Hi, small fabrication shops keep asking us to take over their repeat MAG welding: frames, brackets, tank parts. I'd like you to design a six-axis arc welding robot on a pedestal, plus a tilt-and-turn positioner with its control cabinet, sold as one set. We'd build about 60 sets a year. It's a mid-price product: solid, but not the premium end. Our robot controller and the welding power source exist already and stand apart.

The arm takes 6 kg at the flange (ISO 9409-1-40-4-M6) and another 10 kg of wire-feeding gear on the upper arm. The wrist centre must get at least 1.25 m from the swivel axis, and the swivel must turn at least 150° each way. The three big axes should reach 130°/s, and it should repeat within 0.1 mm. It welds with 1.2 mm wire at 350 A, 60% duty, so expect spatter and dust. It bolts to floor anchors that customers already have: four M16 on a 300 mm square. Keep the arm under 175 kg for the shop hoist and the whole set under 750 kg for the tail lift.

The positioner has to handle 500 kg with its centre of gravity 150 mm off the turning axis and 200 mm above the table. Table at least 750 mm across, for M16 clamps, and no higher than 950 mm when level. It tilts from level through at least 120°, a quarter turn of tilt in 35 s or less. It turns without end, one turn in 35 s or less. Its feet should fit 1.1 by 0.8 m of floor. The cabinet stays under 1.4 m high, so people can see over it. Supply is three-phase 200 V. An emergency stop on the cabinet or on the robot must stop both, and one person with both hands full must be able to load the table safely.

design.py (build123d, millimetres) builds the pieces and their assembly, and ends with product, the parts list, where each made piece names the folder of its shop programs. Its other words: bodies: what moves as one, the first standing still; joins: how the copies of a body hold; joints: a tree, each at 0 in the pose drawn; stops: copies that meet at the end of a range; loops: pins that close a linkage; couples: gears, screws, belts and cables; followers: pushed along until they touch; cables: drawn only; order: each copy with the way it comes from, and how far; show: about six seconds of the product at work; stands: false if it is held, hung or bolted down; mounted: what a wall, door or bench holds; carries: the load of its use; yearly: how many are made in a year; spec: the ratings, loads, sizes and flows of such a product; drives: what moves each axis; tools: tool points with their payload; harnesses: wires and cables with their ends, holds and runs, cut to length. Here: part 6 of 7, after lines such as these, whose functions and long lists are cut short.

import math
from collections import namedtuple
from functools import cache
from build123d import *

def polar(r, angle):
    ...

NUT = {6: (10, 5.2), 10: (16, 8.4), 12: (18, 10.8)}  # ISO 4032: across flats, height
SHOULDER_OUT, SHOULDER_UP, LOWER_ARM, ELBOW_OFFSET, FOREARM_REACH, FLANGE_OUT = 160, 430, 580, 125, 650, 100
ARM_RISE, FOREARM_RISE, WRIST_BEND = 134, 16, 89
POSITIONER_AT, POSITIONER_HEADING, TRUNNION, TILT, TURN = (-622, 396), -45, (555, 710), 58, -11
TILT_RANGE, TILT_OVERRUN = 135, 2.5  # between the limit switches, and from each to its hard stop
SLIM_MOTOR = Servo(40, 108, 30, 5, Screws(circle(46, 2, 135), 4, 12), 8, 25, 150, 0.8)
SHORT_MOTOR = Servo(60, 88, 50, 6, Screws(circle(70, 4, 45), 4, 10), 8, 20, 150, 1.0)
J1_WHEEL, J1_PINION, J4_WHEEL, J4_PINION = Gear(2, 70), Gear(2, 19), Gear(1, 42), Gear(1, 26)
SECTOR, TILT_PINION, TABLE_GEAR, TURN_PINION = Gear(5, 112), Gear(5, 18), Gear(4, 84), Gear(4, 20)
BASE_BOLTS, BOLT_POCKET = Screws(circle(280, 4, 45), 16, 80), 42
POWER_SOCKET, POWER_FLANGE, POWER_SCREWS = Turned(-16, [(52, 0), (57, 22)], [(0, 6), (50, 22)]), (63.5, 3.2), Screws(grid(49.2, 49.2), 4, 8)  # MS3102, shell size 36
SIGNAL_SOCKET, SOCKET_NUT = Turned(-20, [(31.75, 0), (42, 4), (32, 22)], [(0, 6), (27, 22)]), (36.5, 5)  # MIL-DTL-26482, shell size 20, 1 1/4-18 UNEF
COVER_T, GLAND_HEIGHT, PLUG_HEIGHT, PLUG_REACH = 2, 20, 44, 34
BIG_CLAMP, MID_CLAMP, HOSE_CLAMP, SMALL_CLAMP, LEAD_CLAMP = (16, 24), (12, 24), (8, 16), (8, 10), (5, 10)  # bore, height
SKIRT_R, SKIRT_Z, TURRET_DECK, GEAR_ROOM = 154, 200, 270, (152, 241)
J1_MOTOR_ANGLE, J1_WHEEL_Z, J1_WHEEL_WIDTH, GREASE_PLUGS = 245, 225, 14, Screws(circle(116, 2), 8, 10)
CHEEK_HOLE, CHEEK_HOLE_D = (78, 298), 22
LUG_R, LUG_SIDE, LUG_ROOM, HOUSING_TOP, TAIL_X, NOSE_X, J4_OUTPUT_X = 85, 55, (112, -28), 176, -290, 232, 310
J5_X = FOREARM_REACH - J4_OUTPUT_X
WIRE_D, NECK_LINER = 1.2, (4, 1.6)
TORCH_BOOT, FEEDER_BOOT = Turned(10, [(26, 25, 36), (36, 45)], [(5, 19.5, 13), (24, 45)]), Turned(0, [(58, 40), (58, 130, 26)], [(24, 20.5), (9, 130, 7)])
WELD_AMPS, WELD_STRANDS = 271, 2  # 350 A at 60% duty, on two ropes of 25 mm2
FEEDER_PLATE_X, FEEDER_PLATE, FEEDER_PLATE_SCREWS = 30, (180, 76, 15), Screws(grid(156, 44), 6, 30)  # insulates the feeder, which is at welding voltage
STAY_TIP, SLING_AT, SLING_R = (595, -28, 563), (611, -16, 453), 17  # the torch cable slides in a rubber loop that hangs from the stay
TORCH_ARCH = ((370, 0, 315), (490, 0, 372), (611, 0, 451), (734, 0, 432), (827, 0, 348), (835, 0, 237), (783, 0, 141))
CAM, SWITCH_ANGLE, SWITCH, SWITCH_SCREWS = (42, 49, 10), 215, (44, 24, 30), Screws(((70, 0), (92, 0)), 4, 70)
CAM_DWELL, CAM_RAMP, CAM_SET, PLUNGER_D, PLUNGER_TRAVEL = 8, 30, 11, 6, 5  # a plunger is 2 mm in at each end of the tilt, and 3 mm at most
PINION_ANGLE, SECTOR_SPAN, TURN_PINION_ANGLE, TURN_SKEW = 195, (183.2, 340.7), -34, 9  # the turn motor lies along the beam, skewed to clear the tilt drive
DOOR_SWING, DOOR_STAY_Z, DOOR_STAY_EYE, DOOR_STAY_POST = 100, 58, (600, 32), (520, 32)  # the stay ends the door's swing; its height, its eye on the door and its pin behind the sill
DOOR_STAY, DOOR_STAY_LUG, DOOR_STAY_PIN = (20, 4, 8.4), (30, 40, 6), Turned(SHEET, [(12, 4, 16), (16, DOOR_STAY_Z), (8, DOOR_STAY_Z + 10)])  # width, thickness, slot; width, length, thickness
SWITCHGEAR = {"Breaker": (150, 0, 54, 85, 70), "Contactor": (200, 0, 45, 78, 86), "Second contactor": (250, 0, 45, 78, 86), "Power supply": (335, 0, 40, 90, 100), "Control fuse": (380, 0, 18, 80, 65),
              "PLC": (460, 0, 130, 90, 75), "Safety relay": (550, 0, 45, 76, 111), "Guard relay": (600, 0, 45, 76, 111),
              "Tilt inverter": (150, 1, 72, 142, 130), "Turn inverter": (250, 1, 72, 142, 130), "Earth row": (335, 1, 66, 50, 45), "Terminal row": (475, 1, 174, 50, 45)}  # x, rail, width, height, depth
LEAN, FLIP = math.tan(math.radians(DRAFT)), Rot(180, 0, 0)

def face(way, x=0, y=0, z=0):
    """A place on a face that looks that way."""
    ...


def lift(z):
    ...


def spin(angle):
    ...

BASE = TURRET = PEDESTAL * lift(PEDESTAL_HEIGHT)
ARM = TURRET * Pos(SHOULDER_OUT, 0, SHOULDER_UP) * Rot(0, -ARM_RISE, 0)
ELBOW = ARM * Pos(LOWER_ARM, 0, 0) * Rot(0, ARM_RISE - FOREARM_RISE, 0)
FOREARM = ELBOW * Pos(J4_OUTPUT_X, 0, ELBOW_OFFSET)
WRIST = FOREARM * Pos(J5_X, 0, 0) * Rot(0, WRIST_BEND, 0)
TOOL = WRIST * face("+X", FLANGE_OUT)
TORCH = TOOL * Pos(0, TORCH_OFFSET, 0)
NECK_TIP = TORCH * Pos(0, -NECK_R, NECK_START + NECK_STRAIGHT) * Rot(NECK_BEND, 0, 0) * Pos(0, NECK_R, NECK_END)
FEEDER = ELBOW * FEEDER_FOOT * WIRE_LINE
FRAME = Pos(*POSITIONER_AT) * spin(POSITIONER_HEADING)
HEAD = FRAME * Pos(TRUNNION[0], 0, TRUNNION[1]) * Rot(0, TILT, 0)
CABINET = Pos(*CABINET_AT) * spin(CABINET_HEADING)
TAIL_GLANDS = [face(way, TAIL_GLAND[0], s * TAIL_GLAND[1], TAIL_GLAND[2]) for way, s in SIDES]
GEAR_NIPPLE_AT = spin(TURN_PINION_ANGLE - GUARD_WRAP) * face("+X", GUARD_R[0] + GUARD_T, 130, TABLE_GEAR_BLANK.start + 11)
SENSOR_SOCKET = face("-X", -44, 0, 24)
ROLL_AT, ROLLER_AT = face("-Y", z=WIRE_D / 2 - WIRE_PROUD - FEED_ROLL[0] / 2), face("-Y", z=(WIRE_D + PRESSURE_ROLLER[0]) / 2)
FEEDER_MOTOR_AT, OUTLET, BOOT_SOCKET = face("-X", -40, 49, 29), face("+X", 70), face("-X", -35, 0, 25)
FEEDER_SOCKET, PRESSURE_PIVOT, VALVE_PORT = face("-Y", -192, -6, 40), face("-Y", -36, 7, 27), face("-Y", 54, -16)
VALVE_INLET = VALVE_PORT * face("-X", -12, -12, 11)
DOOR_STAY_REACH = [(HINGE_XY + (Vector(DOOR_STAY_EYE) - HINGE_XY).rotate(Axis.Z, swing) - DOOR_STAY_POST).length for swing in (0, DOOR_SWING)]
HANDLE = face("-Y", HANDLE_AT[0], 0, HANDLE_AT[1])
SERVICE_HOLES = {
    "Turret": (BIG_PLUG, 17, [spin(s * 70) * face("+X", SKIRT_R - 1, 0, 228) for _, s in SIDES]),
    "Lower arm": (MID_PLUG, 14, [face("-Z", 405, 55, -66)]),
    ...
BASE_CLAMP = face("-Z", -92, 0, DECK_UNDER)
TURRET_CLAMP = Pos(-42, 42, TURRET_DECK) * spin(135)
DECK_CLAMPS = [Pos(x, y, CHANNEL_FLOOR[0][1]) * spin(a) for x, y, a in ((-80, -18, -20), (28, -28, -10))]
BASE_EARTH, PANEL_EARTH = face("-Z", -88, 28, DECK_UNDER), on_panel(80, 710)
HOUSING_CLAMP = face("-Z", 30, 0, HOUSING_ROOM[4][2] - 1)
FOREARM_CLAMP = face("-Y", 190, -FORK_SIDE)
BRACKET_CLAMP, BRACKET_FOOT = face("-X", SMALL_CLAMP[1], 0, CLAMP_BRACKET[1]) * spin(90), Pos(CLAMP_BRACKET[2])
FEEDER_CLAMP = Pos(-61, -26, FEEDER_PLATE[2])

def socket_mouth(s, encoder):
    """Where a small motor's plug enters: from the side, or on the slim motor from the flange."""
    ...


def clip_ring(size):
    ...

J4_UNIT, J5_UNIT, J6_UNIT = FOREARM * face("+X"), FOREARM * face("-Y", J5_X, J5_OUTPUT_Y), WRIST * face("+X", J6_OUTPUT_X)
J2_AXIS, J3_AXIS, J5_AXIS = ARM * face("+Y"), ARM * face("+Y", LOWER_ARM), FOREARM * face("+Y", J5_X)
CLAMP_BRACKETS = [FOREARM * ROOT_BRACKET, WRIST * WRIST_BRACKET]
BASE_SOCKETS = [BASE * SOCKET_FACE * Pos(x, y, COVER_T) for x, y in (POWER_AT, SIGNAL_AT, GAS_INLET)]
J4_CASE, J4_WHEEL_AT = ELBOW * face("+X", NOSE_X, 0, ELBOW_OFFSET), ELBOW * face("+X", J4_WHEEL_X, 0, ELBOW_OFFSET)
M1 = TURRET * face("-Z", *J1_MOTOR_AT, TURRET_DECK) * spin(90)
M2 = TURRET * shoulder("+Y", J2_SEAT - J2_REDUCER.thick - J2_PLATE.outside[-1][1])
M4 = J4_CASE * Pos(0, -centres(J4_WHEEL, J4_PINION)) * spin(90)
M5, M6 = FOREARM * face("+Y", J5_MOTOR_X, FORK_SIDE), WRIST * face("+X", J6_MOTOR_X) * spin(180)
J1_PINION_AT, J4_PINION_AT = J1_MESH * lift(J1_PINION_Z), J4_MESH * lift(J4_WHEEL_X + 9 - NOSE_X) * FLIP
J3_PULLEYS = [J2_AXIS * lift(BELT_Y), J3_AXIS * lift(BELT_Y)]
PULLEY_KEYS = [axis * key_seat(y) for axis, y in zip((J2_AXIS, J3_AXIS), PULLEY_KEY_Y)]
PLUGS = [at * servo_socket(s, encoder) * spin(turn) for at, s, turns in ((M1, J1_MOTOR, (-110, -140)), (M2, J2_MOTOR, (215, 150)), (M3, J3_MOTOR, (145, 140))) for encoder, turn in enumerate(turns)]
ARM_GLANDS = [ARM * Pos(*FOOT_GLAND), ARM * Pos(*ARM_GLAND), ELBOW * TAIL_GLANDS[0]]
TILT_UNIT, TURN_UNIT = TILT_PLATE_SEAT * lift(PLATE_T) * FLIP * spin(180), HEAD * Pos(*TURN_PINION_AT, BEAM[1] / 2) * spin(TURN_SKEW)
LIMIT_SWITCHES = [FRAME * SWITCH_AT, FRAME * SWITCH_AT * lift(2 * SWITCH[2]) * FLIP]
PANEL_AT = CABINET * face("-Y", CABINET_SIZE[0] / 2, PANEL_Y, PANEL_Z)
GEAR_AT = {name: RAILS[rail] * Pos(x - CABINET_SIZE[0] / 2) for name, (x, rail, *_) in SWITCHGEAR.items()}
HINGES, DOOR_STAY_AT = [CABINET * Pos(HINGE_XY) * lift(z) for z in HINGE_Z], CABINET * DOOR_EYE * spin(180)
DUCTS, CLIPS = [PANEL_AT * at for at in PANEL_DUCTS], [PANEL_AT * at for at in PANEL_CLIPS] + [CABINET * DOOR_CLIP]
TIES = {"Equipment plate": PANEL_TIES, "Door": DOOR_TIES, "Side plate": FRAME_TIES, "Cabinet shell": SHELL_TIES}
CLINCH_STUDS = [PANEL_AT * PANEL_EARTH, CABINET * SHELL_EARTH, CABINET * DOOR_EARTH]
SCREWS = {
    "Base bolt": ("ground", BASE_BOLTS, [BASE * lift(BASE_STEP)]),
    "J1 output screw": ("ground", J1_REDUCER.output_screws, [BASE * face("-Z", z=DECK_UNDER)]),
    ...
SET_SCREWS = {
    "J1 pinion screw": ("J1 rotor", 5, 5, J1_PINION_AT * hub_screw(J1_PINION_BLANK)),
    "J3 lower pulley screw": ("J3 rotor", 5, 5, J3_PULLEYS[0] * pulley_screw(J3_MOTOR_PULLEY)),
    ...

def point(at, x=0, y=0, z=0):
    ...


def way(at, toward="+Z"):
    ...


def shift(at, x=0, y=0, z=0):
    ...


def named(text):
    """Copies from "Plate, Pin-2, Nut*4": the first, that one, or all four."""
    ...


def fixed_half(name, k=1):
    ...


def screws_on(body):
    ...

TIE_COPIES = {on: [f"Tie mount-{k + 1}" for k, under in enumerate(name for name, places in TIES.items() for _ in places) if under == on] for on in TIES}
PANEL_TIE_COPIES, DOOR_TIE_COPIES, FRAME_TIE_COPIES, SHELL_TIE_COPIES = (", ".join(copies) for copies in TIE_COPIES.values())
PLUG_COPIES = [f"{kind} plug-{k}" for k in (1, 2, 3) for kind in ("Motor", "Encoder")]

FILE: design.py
BODIES = {body: named(copies) + screws_on(body) for body, copies in {
    "ground": "Floor plate",
    "turret": f"Turret, J1 reducer case, Centre bearing outer, J1 lip seal, J1 case O-ring, J1 spigot O-ring, J2 case O-ring, Harness clamp-2, Deck clamp*2, J2 reducer case, J2 motor plate, J2 lip seal, J3 motor carrier, Hub bearing inner, Motor plug*3, Encoder plug*3, {fixed_half('J1 motor')}, {fixed_half('J2 motor')}, {fixed_half('J3 motor')}",
    "lower arm": "Lower arm, J2 reducer carrier, J2 dowel, J2 washer ring, J3 washer ring, J2 face O-ring, Sleeve O-ring, J3 lip seal, Hub bearing outer, Shaft bearing outer*3, J3 belt, Idler plate, Belt idler, Foot cover, Foot gland, Conduit gland-1, Elbow cap*2, J3 bearing sleeve, J3 reducer carrier, Elbow axle, Elbow bearing inner",
    "elbow housing": f"Elbow housing, J3 reducer case, J3 case O-ring, Elbow bearing outer, Lug cap, Nose dowel*2, Tail cover, Hatch cover, Conduit gland-2, Feeder gland, Wrist harness clamp-1, J4 gear case, Cable liner, J4 reducer case, {fixed_half('Wrist motor')}, "
                     "Feeder plate, Hose clamp, Washer*8, Feeder frame, Pressure arm, Feeder motor, Gas valve, Feeder boot, Torch liner, Cable stay, Stay nut",
    "forearm": f"Forearm, J4 reducer output, Hole plug, Side cover*2, Clamp bracket-1, Wrist harness clamp-2, Clamp nut-1, J6 lead clamp-1, J5 motor plate, {fixed_half('J5 motor')}, J5 belt, Wrist reducer case-1, J5 bearing cap, J5 cap bearing outer, Wrist axle, Wrist bearing inner",
    "wrist": f"Wrist body, Wrist reducer output-1, Wrist reducer case-2, Wrist bearing outer, J5 tip bearing outer, J6 bearing sleeve, J6 bearing outer*2, J6 lip seal, Clamp bracket-2, J6 lead clamp-2, Clamp nut-2, Motor horn, {fixed_half('Wrist motor', 2)}",
    "tool": "Tool flange, Wrist reducer output-2, Shock sensor, Torch bracket, Torch body, Torch sleeve, Torch boot, Torch neck, Neck O-ring, Neck sleeve, Neck liner, Gas diffuser, Nozzle insulator, Contact tip, Gas nozzle",
    "J1 input": "J1 centre gear, Centre bearing inner", "J1 rotor": "J1 motor rotor, J1 pinion", "J2 rotor": "J2 motor rotor, J2 input gear, Draw bolt seal",
    "J3 input": "J3 input gear, J3 input shaft, Shaft circlip, J3 pulley, Pulley key-2, Belt flange, Shaft bearing inner-2, Shaft bearing inner-3", "J3 rotor": "J3 motor rotor, J3 drive shaft, J3 motor pulley, Pulley key-1, Shaft bearing inner-1",
    "J4 input": "J4 wave generator, J4 wheel", "J4 rotor": "Wrist motor rotor-1, J4 pinion",
    "J5 input": "Wrist wave generator-1, J5 input shaft, J5 pulley, J5 cap bearing inner, J5 tip bearing inner", "J5 rotor": "J5 motor rotor, J5 motor pulley",
    "J6 rotor": "Wrist motor rotor-2, Coupling hub*2, Coupling disc, J6 drive shaft, J6 bearing inner*2, J6 circlip, Wrist wave generator-2, J6 end washer",
    "feed roll": "Feed roll", "pressure roller": "Pressure roller",
    "head": "Head beam, End plate, Tilt sector, Tilt stop pin*2, Turn bracket, Gear guard, Guard lid, Grease nipple*2, Turn gear motor, Turn drive washer*6, Spindle cartridge, Spindle bearing outer*2, Upper spindle seal, Lower spindle seal, "
            "Brush foot, Brush holder, Earth brush, Trunnion pin*2, Trunnion bearing inner*2, Trunnion shim*2, Switch cam*2, Cable clamp-1, Harness clamp-3",
    "table": "Faceplate, Table gear, Spindle, Spindle nut, Spindle bearing inner*2",
    "tilt pinion": "Tilt pinion, Tilt output shaft", "turn pinion": "Turn pinion, Turn output shaft", "limit 1": "Switch plunger-1", "limit 2": "Switch plunger-2",
    "door stay": "Door stay",
    "door": "Door, Door gasket, Door stay lug, Door stay screw, Clip stud-4, Loom clip-2, Clip nut-4, Hinge socket*2, Sheet earth stud-3, Earth nut-5, Earth nut-6, Handle rose, Handle nut, Pilot lamp, Black button*5, Red button*2, Speed dial, Selector, Emergency stop, Contact block*11, " + DOOR_TIE_COPIES, "handle": "Handle, Latch cam",
}.items()}


def joined(how, *pairs):
    return [named(pair) + [how] for pair in pairs]


JOINS = [
    # MAG fillet welds, and plug welds at the plate posts; the beads are left off
    *joined("weld", "Floor plate, Pedestal tube", "Pedestal ring, Pedestal tube", "Tilt bracket, Rear wall", "Bracket web, Tilt bracket", "Bracket web, Side plate-2",
            "Trunnion boss-1, Side plate-2", "Trunnion boss-2, Side plate-1", "End plate, Head beam", "Tilt sector, Head beam", "Turn bracket, Head beam", "Guard lid, Gear guard",
            *(pair.format(k) for k in (1, 2) for pair in ("Front pad-{0}, Side plate-{0}", "Rear pad-{0}, Side plate-{0}", "Cross bar, Front pad-{0}", "Front wall, Side plate-{0}",
                                                          "Rear wall, Side plate-{0}", "Cabinet end-{0}, Cabinet shell", "Hinge knuckle-{0}, Cabinet shell", "Hinge socket-{0}, Door")),
            *(f"Plate post-{k}, Cabinet shell" for k in (1, 2, 3, 4)), "Door stay lug, Door", "Door stay pin, Cabinet end-1"),

    *joined("press", "J1 lip seal, Turret", "J2 lip seal, J2 motor plate", "Hub bearing outer, Lower arm", "Hub bearing inner, J3 motor carrier", "J3 lip seal, J3 bearing sleeve",
            "Shaft bearing inner-1, J3 drive shaft", "J3 bearing sleeve, Lower arm", "Elbow bearing outer, Elbow housing", "Lug cap, Elbow housing",
            "Hole plug, Forearm", "Wrist bearing outer, Wrist body", "Wrist bearing inner, Wrist axle", "J5 cap bearing outer, J5 bearing cap", "J5 tip bearing outer, Wrist body", "Torch liner, Feeder frame",
            "Centre bearing inner, J1 centre gear", "J6 bearing sleeve, Wrist body", "J6 lip seal, J6 bearing sleeve", "Upper spindle seal, Spindle cartridge", "Lower spindle seal, Spindle cartridge",
            "Sheet earth stud-1, Equipment plate", "Sheet earth stud-2, Cabinet shell", "Sheet earth stud-3, Door", "Clip stud-4, Door",
            *(f"{copy}, Equipment plate" for copy in named("Clip stud*3, Duct nut*12")),
            *(pair.format(k) for k in (1, 2, 3, 4) for pair in ("Standoff-{0}, Battery cover", "Power socket nut-{0}, Socket plate", "Rail nut-{0}, Equipment plate")),
            *(f"Shaft bearing inner-{k}, J3 input shaft" for k in (2, 3)),
            *(pair.format(k) for k in (1, 2) for pair in ("Trunnion bearing outer-{0}, Trunnion boss-{0}", "Trunnion bearing inner-{0}, Trunnion pin-{0}", "Tilt stop pin-{0}, Tilt sector", "Base dowel-{0}, Pedestal ring",
                                                          "Nose dowel-{0}, Elbow housing", "Spindle bearing outer-{0}, Spindle cartridge", "Spindle bearing inner-{0}, Spindle",
                                                          "J6 bearing inner-{0}, J6 drive shaft")),
            "Trunnion pin-1, Tilt sector", "Trunnion pin-2, End plate", "Hinge pin-1, Hinge knuckle-1", "Hinge pin-2, Hinge knuckle-2"),
    *joined("solder", "Gas diffuser, Torch neck"),  # silver brazed by flame, not soft soldered
    *joined("glue", "J5 input shaft, Wrist wave generator-1", "J5 cap bearing inner, J5 input shaft", "J5 tip bearing inner, J5 input shaft", "Shaft bearing outer-1, Lower arm", "Stop post, Base",
            "Centre bearing outer, Turret", "J3 input gear, J3 input shaft", "J6 drive shaft, Wrist wave generator-2", "J2 dowel, J2 reducer carrier", "Elbow bearing inner, Elbow axle"),  # retaining compound
    *joined("glue", "Torch sleeve, Torch body"),  # heat-proof epoxy, over 100 cm2
    *joined("snap", "Shaft circlip, J3 input shaft", "J6 circlip, J6 drive shaft"),
    *joined("crimp", "Gas nozzle, Nozzle insulator"),  # as sold
    *joined("glue", "Swivel scale, Base", "Rating plate, Side plate-1", "Load plate, Side plate-1", "Stop buffer, Stop post", "Door gasket, Door",
            *(f"{copy}, {on}" for on, copies in TIE_COPIES.items() for copy in copies)),
    *joined("clamp", "Torch bracket, Torch sleeve", *(f"{name}, DIN rail-{rail + 1}" for name, (_, rail, *_) in SWITCHGEAR.items())),
]


def hinge(name, on, moves, at, span=None, **more):
    return {"name": name, "type": "hinge", "on": on, "moves": moves, "at": point(at), "axis": way(at), **({"range": list(span)} if span else {}), **more}


ELBOW_BEND = ARM_RISE - FOREARM_RISE
JOINTS = [
    hinge("J1", "ground", "turret", BASE * lift(SKIRT_Z), (-170, 170)),
    hinge("J2", "turret", "lower arm", J2_AXIS, (ARM_RISE - 90 - 90, ARM_RISE - 90 + 155)),  # 90 back and 155 forward from upright
    hinge("J3", "lower arm", "elbow housing", J3_AXIS, (10 - ELBOW_BEND, 148 - ELBOW_BEND)),
    hinge("J4", "elbow housing", "forearm", J4_UNIT, (-180, 180)),
    hinge("J5", "forearm", "wrist", J5_AXIS, (-140 - WRIST_BEND, 140 - WRIST_BEND)),
    hinge("J6", "wrist", "tool", TOOL, (-360, 360)),
    hinge("tilt", "ground", "head", HEAD * face("+Y"), (-TILT, TILT_RANGE - TILT)),
    hinge("turn", "head", "table", HEAD),
    *(hinge(name, on, name, at) for name, on, at in (
        ("J1 input", "turret", TURRET * lift(J1_WHEEL_Z)), ("J1 rotor", "turret", J1_PINION_AT), ("J2 rotor", "turret", M2), ("J3 input", "lower arm", J3_PULLEYS[1]),
        ("J3 rotor", "lower arm", J3_PULLEYS[0]), ("J4 input", "elbow housing", J4_WHEEL_AT), ("J4 rotor", "elbow housing", M4), ("J5 input", "forearm", J5_AXIS), ("J5 rotor", "forearm", M5),
        ("J6 rotor", "wrist", M6), ("feed roll", "elbow housing", FEEDER * ROLL_AT), ("pressure roller", "elbow housing", FEEDER * ROLLER_AT),
        ("tilt pinion", "ground", TILT_UNIT), ("turn pinion", "head", TURN_UNIT))),
    hinge("door", "ground", "door", HINGES[0], (0, DOOR_SWING), after={"latch": 90}, lifts_off=True), hinge("door stay", "door", "door stay", DOOR_STAY_AT),
    hinge("latch", "door", "handle", CABINET * HANDLE, (0, 90), holds_by=named("Latch cam, Cabinet shell")),  # the gasket presses the cam against the shell's lip
    *({**hinge(f"limit {k + 1}", "ground", f"limit {k + 1}", at * face("+X", CAM[1] + 9, 0, SWITCH[2] - 5), (0, PLUNGER_TRAVEL)), "type": "slide"} for k, at in enumerate(LIMIT_SWITCHES)),
]
LOOPS = [{"between": ["door stay", "ground"], "type": "slot", "at": point(DOOR_STAY_AT, DOOR_STAY_REACH[0], 0, DOOR_STAY[1] / 2), "axis": way(DOOR_STAY_AT), "along": way(DOOR_STAY_AT, "+X")}]
STOPS = [{"joint": joint, "at": at, "between": named(pair)} for joint, travel, pair in (
    ("latch", 90, "Handle, Handle rose"), *((f"limit {k}", PLUNGER_TRAVEL, f"Switch plunger-{k}, Limit switch-{k}") for k in (1, 2))) for at in (0, travel)]
STOPS += [{"joint": "door", "at": DOOR_SWING, "between": named("Door stay, Door stay pin")}]
FOLLOWERS = [{"joint": f"limit {k}", "between": named(f"Switch plunger-{k}, Switch cam-{k}"), "toward": -1} for k in (1, 2)]
COUPLES = [
    *({"follows": follows, "drive": drive, "ratio": ratio, "between": named(pair), "unit": True} for follows, drive, ratio, pair in (
        ("J1 input", "J1", 32.5, "J1 centre gear, J1 reducer case"), ("J2 rotor", "J2", 121, "J2 input gear, J2 reducer carrier"), ("J3 input", "J3", -104, "J3 input gear, J3 reducer case"),
        ("J4 input", "J4", -50, "J4 wave generator, J4 reducer output"), ("J5 input", "J5", -50, "Wrist wave generator-1, Wrist reducer output-1"), ("J6 rotor", "J6", -50, "Wrist wave generator-2, Wrist reducer output-2"))),
    *({"follows": follows, "drive": drive, "ratio": -wheel.teeth / small.teeth, "between": named(pair)} for follows, drive, wheel, small, pair in (
        ("J1 rotor", "J1 input", J1_WHEEL, J1_PINION, "J1 pinion, J1 centre gear"), ("J4 rotor", "J4 input", J4_WHEEL, J4_PINION, "J4 pinion, J4 wheel"),
        ("tilt pinion", "tilt", SECTOR, TILT_PINION, "Tilt pinion, Tilt sector"), ("turn pinion", "turn", TABLE_GEAR, TURN_PINION, "Turn pinion, Table gear"))),
    {"follows": "J3 rotor", "drive": "J3 input", "between": named("J3 motor pulley, J3 pulley"), "belt": "J3 belt-1"},
    {"follows": "J5 rotor", "drive": "J5 input", "between": named("J5 motor pulley, J5 pulley"), "belt": "J5 belt-1"},
]
# The motor's torque times the ratio, less the gearing's losses, and no more than the reducer or the teeth bear; the speeds are top speeds.
# The inverters' torque limits are set to the peaks of tilt and turn, about 150% of what their motors give without end.
DRIVES = [{"joint": joint, "by": named(by), "rated": rated, "peak": peak, "speed": speed, "brake": joint != "feed roll", **({"with": "J2"} if joint == "J3" else {})} for joint, by, rated, peak, speed in (
    ("J1", "J1 motor stator, J1 motor rotor", 260, 780, 150), ("J2", "J2 motor stator, J2 motor rotor", 410, 1030, 160), ("J3", "J3 motor stator, J3 motor rotor", 143, 410, 170),
    ("J4", "Wrist motor stator-1, Wrist motor rotor-1", 18, 54, 340), ("J5", "J5 motor stator, J5 motor rotor", 16, 34, 340), ("J6", "Wrist motor stator-2, Wrist motor rotor-2", 11, 33, 520),
    ("tilt", "Tilt gear motor, Tilt output shaft", 2000, 3000, 3), ("turn", "Turn gear motor, Turn output shaft", 750, 1100, 12), ("feed roll", "Feeder frame, Feed roll", 2.5, 5, 950))]


# ---------------------------------------------------------------- order of assembly

def put(copies, at=None, toward="+Z", travel=150, **more):
    return {"put": named(copies), **({"from": way(at, toward), "travel": travel} if at is not None else {}), **more}


def drive(*names, travel=0):
    """The steps that put these screws in, face by face."""
    steps = []
    for name in names:
        if name in SET_SCREWS:
            steps.append(put(name, SET_SCREWS[name][3], travel=20))
            continue
        _, s, faces, *_ = SCREWS[name]
        count = len(s.points)
        steps += [put(", ".join(f"{name}-{k * count + i + 1}" for i in range(count)), at, travel=travel or s.length + 2) for k, at in enumerate(faces)]
    return steps


def earthed(k):
    return [put(f"Sheet earth stud-{k}", CLINCH_STUDS[k - 1], "-Z", 30), *(put(f"Earth nut-{n}", CLINCH_STUDS[k - 1], travel=30) for n in (2 * k - 1, 2 * k))]


def group(name, *steps):
    return {"group": name, "steps": list(steps)}


def motor(name, k=1):
    return f"{fixed_half(name, k)}, {name} rotor-{k}"


def rings(name, k=1):
    return f"{name} inner-{k}, {name} outer-{k}"


def bracket(k, clamp):
    at = CLAMP_BRACKETS[k - 1] * BRACKET_CLAMP
    return group(f"bracket {k}", put(f"Clamp bracket-{k}"), put(clamp, at, travel=30), put(f"Clamp nut-{k}", at, "-Z", 30))


# The arm is built and wired on a stand. Turret and J1 reducer lie upside down for the base to be screwed on.
ARM_ORDER = [
    group("J1 reducer", put("J1 reducer case, J1 reducer carrier, J1 centre gear"), put(rings("Centre bearing"), BASE)),
    put("Turret"), put("J1 lip seal, J1 case O-ring", BASE, "-Z"), put("@J1 reducer", BASE, "-Z"), *drive("J1 case screw"),
    put("Harness clamp-2, Deck clamp*2", BASE), *drive("J1 grease plug"),
    group("base", put("Base"), put("Swivel scale", BASE), put("Stop post, J1 face O-ring", BASE), put("Stop buffer", BASE), put("Harness clamp-1, Earth stud", BASE, "-Z")),
    put("@base", BASE, "-Z"), *drive("J1 output screw", travel=150), put("Tube O-ring", BASE, "-Z"), put("Cable tube", BASE, "-Z", 300), *drive("Cable tube screw", travel=150),
    group("J1 drive", put(motor("J1 motor")), put("J1 pinion", M1), *drive("J1 pinion screw")), put("J1 spigot O-ring", BASE, travel=350), put("@J1 drive", BASE, travel=350), *drive("J1 motor screw"),
    group("lower arm", put("Lower arm"), put("J2 face O-ring", ARM, "-Y"), put("J2 washer ring", ARM, "+Y"), *drive("Ring screw"), put(rings("Hub bearing"), ARM, "+Y"), put("Foot gland", ARM, travel=30)), put("@lower arm", ARM, "+X", 300),
    group("J2 reducer", put("J2 reducer case, J2 reducer carrier"), put("J2 dowel", ARM, "+Y")), put("@J2 reducer", ARM, "-Y"), *drive("J2 output screw", travel=200),
    group("J2 cover", put("J2 motor plate"), put("J2 lip seal", ARM, "-Y"), put("J2 case O-ring", ARM, "+Y"), *drive("J2 grease plug")), put("@J2 cover", ARM, "-Y"), *drive("J2 case screw"),
    group("J2 drive", put(motor("J2 motor")), put("J2 input gear", ARM, "+Y"), put("Draw bolt seal", ARM, "+Y"), *drive("J2 draw bolt")), put("@J2 drive", ARM, "-Y"), *drive("J2 motor screw"),
    group("J3 lower shaft", put("J3 drive shaft"), put("Pulley key-1", PULLEY_KEYS[0]), put("J3 motor pulley", ARM, "-Y"), *drive("J3 lower pulley screw"), put(rings("Shaft bearing"), ARM, "-Y")),
    put("@J3 lower shaft", ARM, "+Y", 200),
    group("elbow", put("Elbow housing"), put(rings("Elbow bearing"), ARM, "-Y"), put("Nose dowel*2", ELBOW, "+X"), put("Lug cap, J3 case O-ring", ARM, "+Y"),
          put("J3 reducer case, J3 reducer carrier", ARM, "+Y"), *drive("J3 case screw", "J3 grease plug"),
          put("Wrist harness clamp-1", path=[shift(ELBOW, z=-25), shift(ELBOW, 360)]), put("Conduit gland-2", ARM, "+Y"), put("Feeder gland", ARM, "-Y")),
    put("@elbow", ARM, "+X", 250), put("Elbow axle", ARM, "-Y"), put("J3 washer ring", ARM, "+Y"), *drive("Elbow axle screw", "J3 output screw"),
    group("J3 upper shaft", put("J3 bearing sleeve"), put("J3 lip seal", ARM, "-Y"),
          group("J3 shaft and bearing", put("J3 input shaft"), put(rings("Shaft bearing", 3), ARM, "-Y")), put("@J3 shaft and bearing", ARM, "+Y"), put(rings("Shaft bearing", 2), ARM, "-Y"),
          put("Shaft circlip", ARM, "-Y"), put("J3 input gear", ARM, "-Y"), *drive("J3 draw bolt"), put("Sleeve O-ring", in_place="opened"), put("Pulley key-2", PULLEY_KEYS[1])),
    put("@J3 upper shaft", ARM, "+Y"), put("J3 pulley", ARM, "+Y"),  # the ram bears on the sleeve's collar, before the pulley covers it
    group("idler", put("Idler plate"), put("Belt idler", ARM, "-Y")), put("@idler", ARM, "+Y"), put("J3 belt", in_place="threaded"), put("Belt flange", ARM, "+Y"), *drive("Belt flange screw", "Idler screw"),
    put("J3 motor carrier", ARM, "+Y"), *drive("Carrier screw"), put(motor("J3 motor"), ARM, "+Y"), *drive("J3 motor screw"), put("Conduit gland-1", ARM, travel=30),
    group("J4 drive", put("J4 gear case"), put("Cable liner", ELBOW, "-X"),
          group("J4 reducer", put("J4 reducer case, J4 reducer output, J4 wave generator"), put("J4 wheel", ELBOW, "-X"), *drive("J4 wheel screw")), put("@J4 reducer", ELBOW, "+X"), *drive("J4 case screw"),
          group("J4 motor", put(motor("Wrist motor")), put("J4 pinion", ELBOW, "+X"), *drive("J4 pinion screw")), put("@J4 motor", ELBOW, "-X"), *drive("J4 motor screw")),
    put("@J4 drive", ELBOW, "+X"), *drive("Gear case screw"),
    put("Forearm", ELBOW, "+X"), *drive("J4 output screw"), put("J6 lead clamp-1", ARM, "-Y"),
    bracket(1, "Wrist harness clamp-2"), *(put(part, path=[shift(FOREARM, 95), shift(FOREARM, y=120)]) for part in ("@bracket 1", "Root bracket screw")), put("Hole plug", ELBOW, "+X", 250),
    group("wrist", put("Wrist body"), put(rings("Wrist bearing"), ARM, "-Y"), put(rings("J5 tip bearing"), ARM, "+Y")),
    put("@wrist", ELBOW, "+X"), put("Wrist reducer case-1, Wrist reducer output-1, Wrist wave generator-1", ARM, "+Y"), put("J5 input shaft", ARM, "+Y"),
    group("J5 cap", put("J5 bearing cap"), put(rings("J5 cap bearing"), ARM, "-Y")), put("@J5 cap", ARM, "+Y"), *drive("J5 case screw"), *drive("J5 output screw", travel=100),
    group("J6 shaft", put("J6 bearing sleeve"), group("J6 shaft and bearing", put("J6 drive shaft"), put(rings("J6 bearing", 2), TOOL, "-Z")), put("@J6 shaft and bearing", TOOL),
          put(rings("J6 bearing"), TOOL, "-Z"), put("J6 lip seal", TOOL), put("J6 circlip", TOOL, "-Z"),
          put("Coupling hub-2", TOOL, "-Z"), *drive("J6 shaft screw"), put("Coupling disc", TOOL, "-Z")),
    put("@J6 shaft", TOOL), put("Wrist reducer case-2, Wrist reducer output-2, Wrist wave generator-2", TOOL), *drive("J6 case screw"), put("J6 end washer", TOOL), *drive("J6 end screw"), put("Tool flange", TOOL), *drive("Flange screw"),
    group("J6 motor", put(motor("Wrist motor", 2)), put("Coupling hub-1", TOOL), *drive("J6 motor hub screw")), put("@J6 motor", TOOL, "-Z"), *drive("J6 motor screw"),
    bracket(2, "J6 lead clamp-2"), put("@bracket 2", WRIST, (-1, 0, -1), 60), *drive("Wrist bracket screw"),
    put("Wrist axle", ARM, "-Y"), *drive("Wrist axle screw"), put("J5 pulley", ARM, "+Y"), *drive("J5 pulley screw"),
    group("J5 drive", put(motor("J5 motor")), put("J5 motor plate", ARM, "+Y"), *drive("J5 motor screw"), put("J5 motor pulley", ARM, "+Y"), *drive("J5 motor pulley screw")),
    put("@J5 drive", ARM, "+Y"), put("J5 belt", in_place="threaded"), *drive("Motor plate screw"),
    group("stay", put("Cable stay"), put("Stay nut", ELBOW, "-Z")), put("@stay", ELBOW),
    group("feeder", put("Feeder frame, Feed roll, Pressure arm, Pressure roller"), put("Feeder plate", ELBOW, "-Z"), put("Washer-5, Washer-6, Washer-7, Washer-8", ELBOW, "-Z"), *drive("Feeder screw"), put("Hose clamp", ELBOW)),
    put("@feeder", ELBOW), put("Washer*4", ELBOW), *drive("Feeder plate screw"),
    put("Feeder motor", FEEDER, "-X"), *drive("Feeder motor screw"), put("Gas valve", FEEDER, "-Y"), put("Torch liner", FEEDER, "+X", 80), put("Feeder boot", FEEDER, "+X", 40),
    put("Shock sensor", TOOL), *drive("Sensor screw"), put("Torch bracket", TOOL), *drive("Bracket screw"),
    group("torch", put("Torch body"), put("Neck O-ring, Torch sleeve", TOOL),
          group("neck", put("Torch neck"), put("Gas diffuser", NECK_TIP), put("Neck sleeve", in_place="threaded"), put("Contact tip", NECK_TIP), put("Gas nozzle, Nozzle insulator", NECK_TIP)),
          put("@neck", TOOL), *drive("Neck screw"), put("Neck liner", in_place="threaded")),
    put("@torch", TOOL), *drive("Clamp screw"), put("Torch boot", TOOL, "-Z", 40),
    *(put(copy, at, travel=15) for copy, at in zip(PLUG_COPIES, PLUGS)),
    put("Foot cover", ARM, "-X"), *drive("Foot cover screw"),
    group("sockets", put("Socket plate"), put("Power socket nut*4", BASE, "+X"), put("Power socket, Signal socket, Gas bulkhead", BASE, "-X"), *drive("Power socket screw"), put("Socket nut, Bulkhead nut", BASE, "+X")),
    put("@sockets", BASE, "-X"), *drive("Socket plate screw"),
    group("battery", put("Battery cover"), put("Standoff*4", BASE, "-X"), put("Battery board", BASE, "+X"), *drive("Board screw")), put("@battery", BASE, "-X"), *drive("Battery cover screw"),
    put("Motor horn", TOOL, "-Z"), *drive("Horn screw"), put("Side cover-1, Elbow cap-1", ARM, "+Y"), put("Side cover-2, Hatch cover, Elbow cap-2", ARM, "-Y"), put("Tail cover", ELBOW, "-X"),
    *drive("Side cover screw", "Hatch screw", "Cap screw", "Tail cover screw", *(f"{name} plug" for name in SERVICE_HOLES)),
]
ORDER = [
    put("Floor plate"), put("Pedestal tube", BASE), put("Pedestal ring", BASE), put("Base dowel*2", BASE), group("arm", *ARM_ORDER), put("@arm", BASE),
    # Each base bolt goes in through its pocket, and is tightened there with a ratchet
    *(put(f"Base bolt-{k + 1}", path=[shift(BASE, z=BASE_BOLTS.length + 2), shift(BASE, x / 2, y / 2)]) for k, (x, y) in enumerate(BASE_BOLTS.points)),

    group("positioner", put("Rear wall"), put("Tilt bracket", FRAME, "+X", 350), put("Bracket web", FRAME, "+Y"), put("Side plate-2", FRAME, "+Y"), put("Front wall", FRAME, "-Y", 700), put("Side plate-1", FRAME, "-Y"),
          put("Front pad*2, Rear pad*2", FRAME, "-Z"), put("Cross bar", FRAME, "-Z"), put("Trunnion boss-1", FRAME, "+Y"), put("Trunnion boss-2", FRAME, "-Y"),
          put(rings("Trunnion bearing"), FRAME, "-Y"), put(rings("Trunnion bearing", 2), FRAME, "+Y"),
          put("Levelling screw*2", FRAME), put("Levelling nut*2", FRAME), put("Rating plate, Load plate", FRAME, "-Y"),
          group("tilt drive", put("Tilt gear motor, Tilt output shaft"), put("Tilt motor plate", FRAME, "+Y"), *drive("Tilt drive screw"), put("Tilt pinion", FRAME, "+Y"), *drive("Tilt pinion screw")),
          put("@tilt drive", path=[shift(FRAME, y=-120), shift(FRAME, z=-75), shift(FRAME, -500)]), put("Tilt plate washer*4", FRAME, "-Y", 200), *drive("Tilt plate screw", travel=200),
          put("Pinion guard", path=[shift(FRAME, 80), shift(FRAME, z=150)]), *drive("Guard screw"),
          put("Sector brush*2", FRAME, "+X"), *drive("Sector brush screw"),
          group("head", put("Head beam"), put("End plate", HEAD, "-Y"), put("Tilt sector", HEAD, "+Y"), put("Turn bracket", HEAD), put("Tilt stop pin*2", HEAD, "-Y", 50),
                put("Spindle cartridge", HEAD, travel=200), *drive("Cartridge screw"), put("Grease nipple-1", HEAD, "-X", 60), put(rings("Spindle bearing"), HEAD), put("Upper spindle seal", HEAD),
                put("Spindle", HEAD, travel=240), put(rings("Spindle bearing", 2), HEAD, "-Z"), put("Spindle nut", HEAD, "-Z"), put("Lower spindle seal", HEAD, "-Z"),
                put("Brush foot, Brush holder, Earth brush", HEAD, "-Z"), *drive("Brush screw"), put("Cable clamp-1, Harness clamp-3", HEAD, "-Z"),
                put("Table gear", HEAD), group("turn drive", put("Turn gear motor, Turn output shaft"), put("Turn pinion", HEAD), *drive("Turn pinion screw")),
                put("@turn drive", HEAD, "-Z", 220), put("Turn drive washer*6", HEAD), *drive("Turn drive screw"),  # the mesh is set at the gear's tightest tooth
                group("hood", put("Gear guard"), put("Guard lid", HEAD), put("Grease nipple-2", HEAD * GEAR_NIPPLE_AT)), put("@hood", HEAD), *drive("Hood screw")),
          put("@head", FRAME, (math.cos(math.radians(PINION_ANGLE - 180)), 0, math.sin(math.radians(PINION_ANGLE - 180))), 500),
          put("Trunnion shim*2", HEAD), put("Trunnion pin-1", FRAME, "+Y"), put("Trunnion pin-2", FRAME, "-Y"), put("Switch cam-1", FRAME, "-Y"), put("Switch cam-2", FRAME, "-Y"), *drive("Cam screw"),
          put("Limit switch-1, Switch plunger-1", FRAME, "-Y"), put("Limit switch-2, Switch plunger-2", FRAME, "-Y"), *drive("Switch screw"), put("Faceplate", HEAD), *drive("Faceplate screw"),
          put("Cable gland*3, Weld return socket, Return bush", FRAME, "-X"), put("Return bush nut", FRAME, "+X"), put("Cable clamp-2, Harness clamp-4", FRAME, "+X", 300), put("Grommet", FRAME, "-Y"), put(FRAME_TIE_COPIES, FRAME, "+Y", 30)),
    put("@positioner", FRAME, "-Y", 600),

    group("cabinet", put("Cabinet shell"), put("Plate post*4", CABINET, "-Y", 300), put("Cabinet end-1", CABINET, "-Z"), put("Cabinet end-2", CABINET), put("Door stay pin", path=[shift(CABINET, z=60), shift(CABINET, y=-100)]),
          put("Hinge knuckle*2", CABINET, "+X"), *earthed(2), put("Lifting eye*2", CABINET), put("Eye nut*2", CABINET, "-Z", 30),
          put("Screen gland*2, Cable gland-4, Cable gland-5, Robot socket*2, Gate socket", CABINET, "+X"), put("Gland nut*4, Gland nut-6, Gland nut-7, Gland nut-8", CABINET, "-X"),
          put("Cable gland-6", CABINET, "+Y"), put("Gland nut-5", path=[shift(CABINET, y=-100), shift(CABINET, z=100)]),
          group("panel", put("Equipment plate"), put("Rail nut*4, Duct nut*12, Clip stud*3", PANEL_AT, "-Z"), *earthed(1), put("DIN rail*2, " + PANEL_TIE_COPIES, PANEL_AT), *drive("Rail screw"),
                *(put(name, CABINET, "+X", 600) for name in SWITCHGEAR), *(put(copy, PANEL_AT) for copy in named("Duct*6")), *drive("Duct screw", travel=80), put("Screen clip*2, Loom clip", PANEL_AT), put("Clip nut*3", PANEL_AT)),
          put("@panel", PANEL_AT, travel=320), *drive("Panel screw"), put("Mode key, Isolator handle", CABINET, "+X"), put("Mode switch, Isolator", CABINET, "-X", 40),
          *(put(copy, PANEL_AT, travel=250) for copy in named("Duct lid*6")), put(SHELL_TIE_COPIES, CABINET, "+Y")),
    put("@cabinet", CABINET, "+Y", 400), put("Foot switch", CABINET, "-X"),
    group("door", put("Door"), put("Hinge socket*2", CABINET, "+X"), put("Door stay lug", CABINET, "+Y"), *earthed(3), put("Clip stud-4", CABINET, "-Y"), put("Loom clip-2", CABINET, "+Y"), put("Clip nut-4", CABINET, "+Y"),
          put("Handle rose, Handle", CABINET, "-Y"), put("Handle nut", CABINET, "+Y"), put("Latch cam", CABINET, "+Y"), *drive("Latch screw"),
          put("Pilot lamp, Black button*5, Red button*2, Speed dial, Selector, Emergency stop", CABINET, "-Y"), put("Contact block*11, Door gasket, " + DOOR_TIE_COPIES, CABINET, "+Y"),
          put("Door stay", CABINET), put("Door stay screw", CABINET, travel=30)),
    # The painted and fitted door is hooked in by its latch side and lowered, with its stay over the pin; then the hinge pins are driven up
    put("@door", path=[shift(CABINET, z=12), shift(CABINET, 20), shift(CABINET, y=-120)]), put("Hinge pin*2", CABINET, "-Z", 70),
    put("Rear cover", FRAME, "-X", 30), *drive("Rear cover screw"),
]


# ---------------------------------------------------------------- wiring
# The arm's controller and the welding power source stand apart; the arm's wiring ends at the two base sockets.
#   Power socket: the three phases and earth of each motor from its 200 V servo amplifier (J1 4.6 A, J2 5.7 A, J3 3 A, J4 to J6 1.3 A, three times that at peak),
#     each 24 V 0.4 A brake from the controller's brake output, and the feed motor from its 24 V 3 A driver. The controller's stop circuit drops amplifiers and brakes.
#     The phases of J1 and J2 (17.1 A at most) and the base's earth take its 23 A pins, all else (9 A at most) its 13 A pins.
#   Signal socket: 5 V and serial data of each encoder in its own screened cable, the feed encoder likewise, the 24 V gas valve and the shock sensor's break contact.
#     Each axis' screen has a pin of its own in every plug, from the encoder's case to the controller's earth; the last pin earths the outer screen of the controller's cable on the base.
#     The feeder is at welding voltage, so its encoder's screen is earthed at the base only, and is cut back and insulated in the feeder's plug.
#   Battery board: a lithium cell keeps the six encoders' turn counts.
#   The wrist's leads, which wear first, are a harness of their own, with two plug pairs behind the tail cover.
# The positioner's cabinet takes 3 x 200 V: padlockable isolator, 6 A breaker, two contactors in series, and a 400 W inverter for each of the tilt (1.2 A) and turn (1.5 A) motors.
#   24 V 5 A from the power supply feeds the PLC and, through a 4 A fuse, the relays, inverters, buttons and switches. Its 0 V is earthed at one terminal, so a first earth fault blows the fuse.
#   The PLC runs the inverters over RS-485. Each inverter feeds its motor's brake and absolute encoder through the motor's cable, whose screen is clamped to the plate under it and again in its gland.
#   Mains run in the left three ducts, 24 V and data in the right three; only earths and the contactors' coil and mirror wires cross over. The bus cables' screens are earthed at the PLC.
#   Both contacts of the emergency stop lie in series with those of the robot's, in the safety relay's two channels. The relay drops both contactors, the inverters' torque and both brakes,
#     and opens two dry contacts in the robot's emergency stop circuit, which also ends the arc. It closes again only on "Power on", with both contactors' mirror contacts shut.
#   The guard relay leaves the power on: it drops the inverters' torque and both brakes, and holds the robot in a protective stop. The mode key picks what its two channels watch:
#     Auto, the gate, with a reset by "Power on"; Teach, the pendant's enabling switch, which the robot passes on only in its own teach mode, at 250 mm/s;
#     Load, the foot switch in its middle position, with the robot kept in its protective stop. Outside Auto the PLC moves the table only while a key or the pedal is held.
#   Each tilt limit switch breaks the tilt inverter's own input for that direction. Robot socket-1 carries the safety circuits, Robot socket-2 start, in position, and the axes' angles on RS-485.
#   Plate, shell and door each have an earth stud; frame and head are earthed through their motors' cables. Terminals of one net are bridged in the rows. The cabinet's 90 W leave through its walls, which warm by 6 K.
# Welding current, 350 A at 60% duty, which heats as 271 A: power stud on the feeder, torch cable, torch body, neck, diffuser, contact tip, arc, faceplate, spindle, brush, return socket.
#   Feeder, torch, brush and socket are insulated from what carries them, so none of it passes a bearing. The leads from the power source and the wire conduit are not part of the set.

def end(copy, by, at, **more):
    return {"on": named(copy)[0], "by": by, "at": point(at), "out": way(at), "row": way(at, "+X"), **more}


def lug(copy, m, at, toward, **more):
    return end(copy, f"ring M{m}", at, out=way(at, toward), row=way(at), **more)


def earth_ring(k, toward):
    return lug(f"Sheet earth stud-{k}", 6, CLINCH_STUDS[k - 1] * lift(NUT[6][1]), toward)


def held(copy, at, toward="+Z", how="by"):
    return {**({how: named(copy)[0]} if copy else {}), "at": point(at), "along": way(at, toward)}


def in_clamp(copy, at, size):
    return held(copy, at * lift(size[1]), "+X")


def in_gland(copy, at):
    return held(copy, at * lift(6))


def in_clip(copy, k, size):
    return held(copy, CLIPS[k - 1] * clip_ring(size), "+X")


def tied(on, k):
    return held(TIE_COPIES[on][k - 1], TIES[on][k - 1] * lift(12), "+X", "tie")


def led(frame, *points):
    return [point(frame, *p) for p in points]


def run(a, b, *points, **more):
    return {"via": [a, FREE_LENGTH.get(f"{a} > {b}", 0), *points, b], **more}


def cable(kind, d, a, b, nets, amps, first=1, second=1):
    colours = ("black", "brown", "grey", "white", "red", "blue", "orange", "violet", "pink", "yellow")
    return {"kind": kind, "d": d, "from": a, "to": b, "cores": [[net, str(first + k), str(second + k), {"PE": "green-yellow", "Screen": "drain"}.get(net) or colours[k], amps * (net != "Screen")] for k, net in enumerate(nets)]}


FREE_LENGTH = {
    "power > base": 130, "signal > base": 130, "gas in > base": 135, "battery > base": 135, "earth > base": 105, "base > turret": 520, "turret > J1": 265, "turret > J3": 280, "turret > foot": 700,
    "turret > deck 1": 170, "deck 1 > deck 2": 130, "deck 2 > J2": 131, "J1 > J1 motor": 60, "J1 > J1 encoder": 175, "J2 > J2 motor": 270, "J2 > J2 encoder": 120, "J3 > J3 motor": 255, "J3 > J3 encoder": 240,
    "foot > back": 360, "back > tail": 550, "tail > far side": 120, "far side > feeder": 235, "far side > plate": 285, "plate > valve": 110, "plate > gas out": 115, "plate > shock": 205,
    "tail > wrist power": 85, "tail > wrist signal": 70, "wrist power > housing": 315, "wrist signal > housing": 315,
    "housing > J4 motor": 230, "housing > J4 encoder": 175, "housing > J5": 335, "J5 > J5 motor": 60, "J5 > J5 encoder": 72, "J5 > forearm": 195, "forearm > J6": 250, "J6 > J6 motor": 36, "J6 > J6 encoder": 92,
    "feeder end > torch end": 990, "sensor > boot": 140,
    "control 1 > door 1": 290, "control 2 > door 1": 215, "control 3 > door 1": 145, "control 4 > door 2": 290, "control 5 > door 2": 215, "control 6 > door 2": 145,
    "control 7 > door 3": 290, "control 8 > door 3": 215, "control 9 > door 3": 140, "control 10 > door 4": 295, "control 11 > door 4": 145,
    "isolator > gland 7": 235, "gland 7 > mains": 930, "isolator > tie 1": 220, "tie 1 > tie 2": 145, "tilt control > drives": 185, "turn control > drives": 85,
    "plate clip > door clip": 700, "door clip > door earth": 115, "door 4 > door clip": 145, "pedal row > pedal tie": 150, "pedal tie > gland 8": 695,
    "tilt inverter > tilt screen": 105, "tilt screen > tilt tie": 420, "tilt tie > gland 4": 330, "turn inverter > turn screen": 105, "turn screen > turn tie": 295, "turn tie > gland 5": 310, "limit row > gland 6": 535,
    "stud > wall 2": 585, "wall 2 > beam 2": 770, "beam 2 > brush": 175,
    "gland 4 > low 1": 600, "low 1 > high 1": 1095, "gland 5 > low 2": 520, "low 2 > high 2": 1010,
    "gland 6 > low 3": 455, "low 3 > high 3": 925, "gland 8 > rise": 500, "rise > top": 810, "top > bottom": 935, "bottom > pedal": 410,
    "high 1 > conduit in 1": 1600, "high 2 > conduit in 2": 1550, "high 3 > conduit in 3": 1490, **{f"conduit in {k} > conduit out {k}": 590 for k in (1, 2, 3)},
    "conduit out 1 > gland 1": 450, "conduit out 2 > gland 2": 500, "conduit out 3 > gland 3": 540,
    "gland 1 > tilt box": 445, "gland 2 > wall 1": 780, "wall 1 > beam 1": 855, "beam 1 > turn box": 435,
    "gland 3 > frame 1": 565, "frame 1 > frame 2": 330, "frame 2 > grommet": 300, "grommet > limit 1": 125, "grommet > limit 2": 140,
}
ENCODER_CABLE = ("4x0.14 screened robot cable, twisted pairs", 3)
WRIST_PLUGS = {"wrist power": ("Micro-Fit 2x9", ELBOW * Pos(-246, 0, 64)), "wrist signal": ("Micro-Fit 2x11", ELBOW * Pos(-246, 0, 92))}


def wrist_plugs(mate, toward):
    return {name: {"by": by, "at": point(at), "out": way(at, toward), "row": way(at, "+X"), "body": "elbow housing", "mates": f"{mate}.{name}", **({"fitted_in_place": True} if mate == "Wrist" else {})}
            for name, (by, at) in WRIST_PLUGS.items()}


def servo_leads(k, power, battery, signal, motor=None, encoder=None):
    """The wires and the encoder's cable of one axis, between ends given as (name, first pin); the battery's two poles lie six pins apart on its board."""
    j, (gauge, amps) = f"J{k}", ((16, 4.6), (16, 5.7), (18, 3), (24, 1.3), (24, 1.3), (24, 1.3))[k - 1]
    motor, encoder = motor or (f"{j} motor", 1), encoder or (f"{j} encoder", 1)
    leads = [(f"{j} U", gauge, "red", amps), (f"{j} V", gauge, "white", amps), (f"{j} W", gauge, "black", amps), ("PE", gauge, "green-yellow", 0), (f"{j} brake+", 24, "orange", 0.4), (f"{j} brake-", 24, "grey", 0.4)]
    wires = [[net, f"{power[0]}.{power[1] + n}", f"{motor[0]}.{motor[1] + n}", f"AWG{awg} PTFE flex 600 V {colour}", load] for n, (net, awg, colour, load) in enumerate(leads)]
    wires += [[net, f"{battery[0]}.{battery[1] + n * (6 if battery[0] == 'battery' else 1)}", f"{encoder[0]}.{encoder[1] + 5 + n}", f"AWG28 PTFE flex {colour}", 0.001]
              for n, (net, colour) in enumerate((("VBAT", "violet"), ("GND", "blue")))]
    return wires, cable(*ENCODER_CABLE, signal[0], encoder[0], ("+5V", "0V", f"{j} data+", f"{j} data-", "Screen"), 0.1, signal[1], encoder[1])

def arm_harness():
    inward = [at * FLIP for at in BASE_SOCKETS]
    ends = {"power": end("Socket plate", "heavy-duty 47", inward[0] * lift(-POWER_SOCKET.start), drawn="Power socket-1", amps=13),
            "signal": end("Socket plate", "heavy-duty 41", inward[1] * lift(-SIGNAL_SOCKET.start), drawn="Signal socket-1", amps=7.5),
            "gas in": end("Gas bulkhead", "fitting", inward[2] * lift(22)), "earth": lug("Earth stud", 6, BASE * BASE_EARTH * lift(6), "-X"), "battery": {"board": "Battery board-1", "ref": "J1", "fitted_in_place": True},
            "feeder": end("Feeder motor", "M17 7", FEEDER * FEEDER_SOCKET, fitted_in_place=True), "shock": end("Feeder boot", "M8 3", FEEDER * OUTLET * BOOT_SOCKET, fitted_in_place=True),
            "valve": end("Gas valve", "spade 4.8", FEEDER * VALVE_PORT * face("-X", -11, 0, 34), pitch=8, fitted_in_place=True), "gas out": end("Gas valve", "fitting", FEEDER * VALVE_INLET),
            **wrist_plugs("Wrist", "+Y")}
    for k, at in enumerate(PLUGS):
        joint, encoder = f"J{k // 2 + 1}", k % 2
        ends[f"{joint} {('motor', 'encoder')[encoder]}"] = end(f"{joint} motor {('stator', 'encoder')[encoder]}", f"M23 {6 + encoder}", at * face("+Y", 0, PLUG_REACH, PLUG_HEIGHT),
                                                               drawn=PLUG_COPIES[k], fitted_in_place=True, keyed="key position and lead length")
    axes = [servo_leads(k, ("power", 6 * k - 5), ("battery", k), ("signal", 5 * k - 4), *[(name, pins * (k - 4) + 1) for name, pins in zip(WRIST_PLUGS, (6, 7)) if k > 3]) for k in range(1, 7)]
    wires = [["PE", "power.47", "earth.1", "AWG14 PTFE flex green-yellow"], ["Screen>PE", "signal.41", "earth.1", "AWG20 PTFE flex green-yellow"], *(wire for leads, _ in axes for wire in leads)]
    wires += [[f"Feed motor{sign}", f"power.{37 + n}", f"feeder.{n + 1}", f"AWG22 PTFE flex {colour}", 3] for n, (sign, colour) in enumerate((("+", "red"), ("-", "black")))]
    wires += [[net, f"signal.{36 + n}", pin, f"AWG26 PTFE flex {colour}", 0.2] for n, (net, pin, colour) in enumerate((
        ("Shock A", "shock.1", "yellow"), ("Shock B", "shock.2", "brown"), ("Gas+", "valve.1", "orange"), ("Gas-", "valve.2", "grey")))]
    holds = {"base": in_clamp("Harness clamp-1", BASE * BASE_CLAMP, BIG_CLAMP), "turret": in_clamp("Harness clamp-2", TURRET * TURRET_CLAMP, BIG_CLAMP),
             "foot": in_gland("Foot gland", ARM_GLANDS[0]), "back": in_gland("Conduit gland-1", ARM_GLANDS[1]), "tail": in_gland("Conduit gland-2", ARM_GLANDS[2]),
             "far side": in_gland("Feeder gland", ELBOW * TAIL_GLANDS[1]), "plate": in_clamp("Hose clamp", ELBOW * Pos(FEEDER_PLATE_X, 0, HOUSING_TOP) * FEEDER_CLAMP, HOSE_CLAMP),
             **{f"deck {k + 1}": in_clamp(f"Deck clamp-{k + 1}", TURRET * at, HOSE_CLAMP) for k, at in enumerate(DECK_CLAMPS)},
             "J1": held("", TURRET * Pos(-150, -120, 290), (0, -1, 0.3)), "J2": held("", TURRET * Pos(CHEEK_HOLE[0], -135, CHEEK_HOLE[1]), "-Y"), "J3": held("", TURRET * Pos(CHEEK_HOLE[0] + 5, 180, CHEEK_HOLE[1]), (0.4, 1, 0))}
    runs = [run("earth", "base", *led(BASE, (-122, 30, 100), (-132, 12, 90))), run("power", "base"), run("signal", "base"), run("gas in", "base"), run("battery", "base", *led(BASE, (-163, 0, 120), (-160, 0, 95))),
            run("base", "turret", *led(BASE, (-50, 0, 76), (-10, 0, 92), (0, 0, 150), (4, -4, 250), (-12, 12, 288)), cover="ties"),
            run("turret", "J1", *led(TURRET, (-90, 60, 296), (-135, 10, 296), (-150, -60, 290)), cover="sleeve"), run("J1", "J1 motor", cover="sleeve"), run("J1", "J1 encoder", *led(TURRET, (-140, -165, 340)), cover="sleeve"),
            run("turret", "deck 1", *led(TURRET, (-85, 62, 290), (-115, 15, 286)), cover="sleeve"),
            run("deck 1", "deck 2", cover="sleeve"), run("deck 2", "J2", *led(TURRET, (74, -56, 292), (78, -100, 298)), cover="sleeve"),
            run("J2", "J2 motor", *led(TURRET, (130, -175, 298), (215, -145, 305), (215, -105, 330)), cover="sleeve"), run("J2", "J2 encoder", cover="sleeve"),
            run("turret", "J3", *led(TURRET, (-55, 85, 285), (0, 100, 282), (60, 90, 290), (78, 130, 298)), cover="sleeve"),
            run("J3", "J3 motor", *led(TURRET, (140, 215, 296), (215, 225, 305), (215, 195, 330)), cover="sleeve"), run("J3", "J3 encoder", *led(TURRET, (140, 235, 296), (210, 265, 320)), cover="sleeve"),
            run("turret", "foot", *led(TURRET, (-140, 100, 305), (-255, 85, 345), (-260, 55, 435), (-155, 45, 425), (-60, 55, 385)), cover="braid"),
            run("foot", "back", *led(ARM, (150, 52, 15), (250, 52, 0), (345, 62, 5)), cover="ties"),
            run("back", "tail", *led(ARM, (410, 90, 135), (490, 115, 195), (590, 125, 235), (690, 130, 230), (740, 130, 175)), cover="conduit 15"),
            run("tail", "wrist power"), run("tail", "wrist signal"), run("tail", "far side"), run("far side", "feeder", *led(ELBOW, (-203, -135, 165)), cover="sleeve"),
            run("far side", "plate", *led(ELBOW, (-175, -110, 140), (-110, -50, 200)), cover="sleeve"), run("plate", "valve"), run("plate", "gas out"),
            run("plate", "shock", *led(FEEDER, (10, -65, -22), (70, -90, -8)), cover="sleeve")]
    cables = [{"kind": "PU hose 6x4", "d": 6, "from": "gas in", "to": "gas out"}, *(lead for _, lead in axes), cable(*ENCODER_CABLE, "signal", "feeder", ("+5V", "0V", "Feed A", "Feed B"), 0.1, 31, 3)]
    cables[-1]["cores"].append(["Screen", "35", "", "drain", 0])
    return {"name": "Arm", "after": "Torch boot-1", "ends": ends, "holds": holds, "runs": runs, "wires": wires, "cables": cables}


def wrist_harness():
    """Its small plugs pass the roll axis' liner and the wrist axle, so it goes in complete."""
    ends = wrist_plugs("Arm", "-Y")
    for joint, name, k, s, at in (("J4", "Wrist motor", 1, SLIM_MOTOR, M4), ("J5", "J5 motor", 1, SHORT_MOTOR, M5 * spin(90)), ("J6", "Wrist motor", 2, SLIM_MOTOR, M6)):
        ends[f"{joint} motor"] = end(f"{name} stator-{k}", "Micro-Fit 2x3", at * socket_mouth(s, False), keyed="lead length")
        ends[f"{joint} encoder"] = end(f"{name} encoder-{k}", "JST GH 7", at * socket_mouth(s, True), keyed="lead length")
    axes = [servo_leads(k, ("wrist power", 6 * k - 23), ("wrist signal", 7 * k - 22), ("wrist signal", 7 * k - 27)) for k in (4, 5, 6)]
    holds = {"housing": in_clamp("Wrist harness clamp", ELBOW * HOUSING_CLAMP, SMALL_CLAMP), "forearm": in_clamp("J6 lead clamp", FOREARM * FOREARM_CLAMP, LEAD_CLAMP),
             "J5": in_clamp("Wrist harness clamp-2", CLAMP_BRACKETS[0] * BRACKET_CLAMP, SMALL_CLAMP), "J6": in_clamp("J6 lead clamp-2", CLAMP_BRACKETS[1] * BRACKET_CLAMP, LEAD_CLAMP)}
    runs = [*(run(name, "housing", *led(ELBOW, (-222, -28, 70 + 12 * k), (-150, -15, 85 + 10 * k)), cover="ties") for k, name in enumerate(WRIST_PLUGS)),
            run("housing", "J4 motor", *led(ELBOW, (150, -25, 125), (210, -25, 110)), cover="ties"), run("housing", "J4 encoder", *led(ELBOW, (125, -28, 132), (152, -26, 112))),
            run("housing", "J5", *led(ELBOW, (220, 0, ELBOW_OFFSET), (320, 0, ELBOW_OFFSET))), run("J5", "J5 motor"), run("J5", "J5 encoder"),
            run("J5", "forearm", *led(FOREARM, (62, -20, 14), (80, -47, 14), (120, -57, 6))),
            run("forearm", "J6", *led(FOREARM, (300, -59, 0), (J5_X - 8, -50, 0), (J5_X, -30, 0)), *led(WRIST, (-8, -13, -16), (-36, -11, -26))),
            run("J6", "J6 motor"), run("J6", "J6 encoder", *led(WRIST, (-95, -8, -27)))]
    return {"name": "Wrist", "after": "Torch boot-1", "ends": ends, "holds": holds, "runs": runs, "wires": [wire for leads, _ in axes for wire in leads], "cables": [lead for _, lead in axes]}


def sling():
    """From the stay's tip down, round the torch cable and up again."""
    middle = ELBOW * Pos(*SLING_AT)
    loop = [["elbow housing", point(middle, 0, *polar(SLING_R, a)), way(middle, (0, *polar(1, a + 90)))] for a in (190, 270, 375)]
    down, up = ([round(v, 3) for v in (Vector(b) - Vector(a)).normalized()] for a, b in ((point(ELBOW, *STAY_TIP), loop[0][1]), (loop[-1][1], point(ELBOW, *STAY_TIP))))
    return {"d": 6, "finish": "black rubber", "through": [["elbow housing", point(ELBOW, *STAY_TIP), down], *loop, ["elbow housing", point(ELBOW, *STAY_TIP), up]]}


def torch_harnesses():
    """The torch cable is a hose pack: the weld current's ropes, the gas hose, the wire's liner and two control cores lie loose in one conduit, so it bears the wrist's twist."""
    ends = {"feeder end": end("Feeder boot", "mould", FEEDER * OUTLET * lift(FEEDER_BOOT.outside[-1][1]), pitch=0.5), "torch end": end("Torch boot", "mould", TORCH * face("-Z", z=TORCH_BOOT.start), pitch=0.5)}
    cores = [("Weld", "25 mm2 silicone flex black", WELD_AMPS / WELD_STRANDS)] * WELD_STRANDS + [("Shock A", "AWG24 PTFE flex yellow", 0.1), ("Shock B", "AWG24 PTFE flex brown", 0.1)]
    return [{"name": "Torch cable", "ends": ends, "runs": [run("feeder end", "torch end", *led(ELBOW, *TORCH_ARCH), cover="conduit 20")],
             "wires": [[net, f"feeder end.{k + 1}", f"torch end.{k + 1}", size, amps] for k, (net, size, amps) in enumerate(cores)],
             "cables": [{"kind": kind, "d": d, "from": "feeder end", "to": "torch end"} for kind, d in (("black PU hose 5x3", 5), ("black PTFE liner hose 4x1.6", NECK_LINER[0]))]},
            {"name": "Sensor lead", "ends": {"sensor": end("Shock sensor", "M8 3", TOOL * SENSOR_SOCKET * spin(90), exit=way(TOOL, "+Y")), "boot": end("Torch boot", "lead", TORCH * face("-X", -18, 0, 34))},
             "runs": [run("sensor", "boot", *led(TOOL, (-58, 90, 28)))], "cables": [cable("2x0.25 cable", 4.2, "sensor", "boot", ("Shock A", "Shock B"), 0.1)]}]


def terminals(name, side, x=0, pitch=6, level=0.4):
    """A row of terminals on the top (side 1) or the underside (side -1) of a unit in the cabinet."""
    _, _, _, h, depth = SWITCHGEAR[name]
    return end(name, "ferrule", GEAR_AT[name] * face("+Y" if side > 0 else "-Y", x, side * h / 2, 3 + level * depth), pitch=pitch)
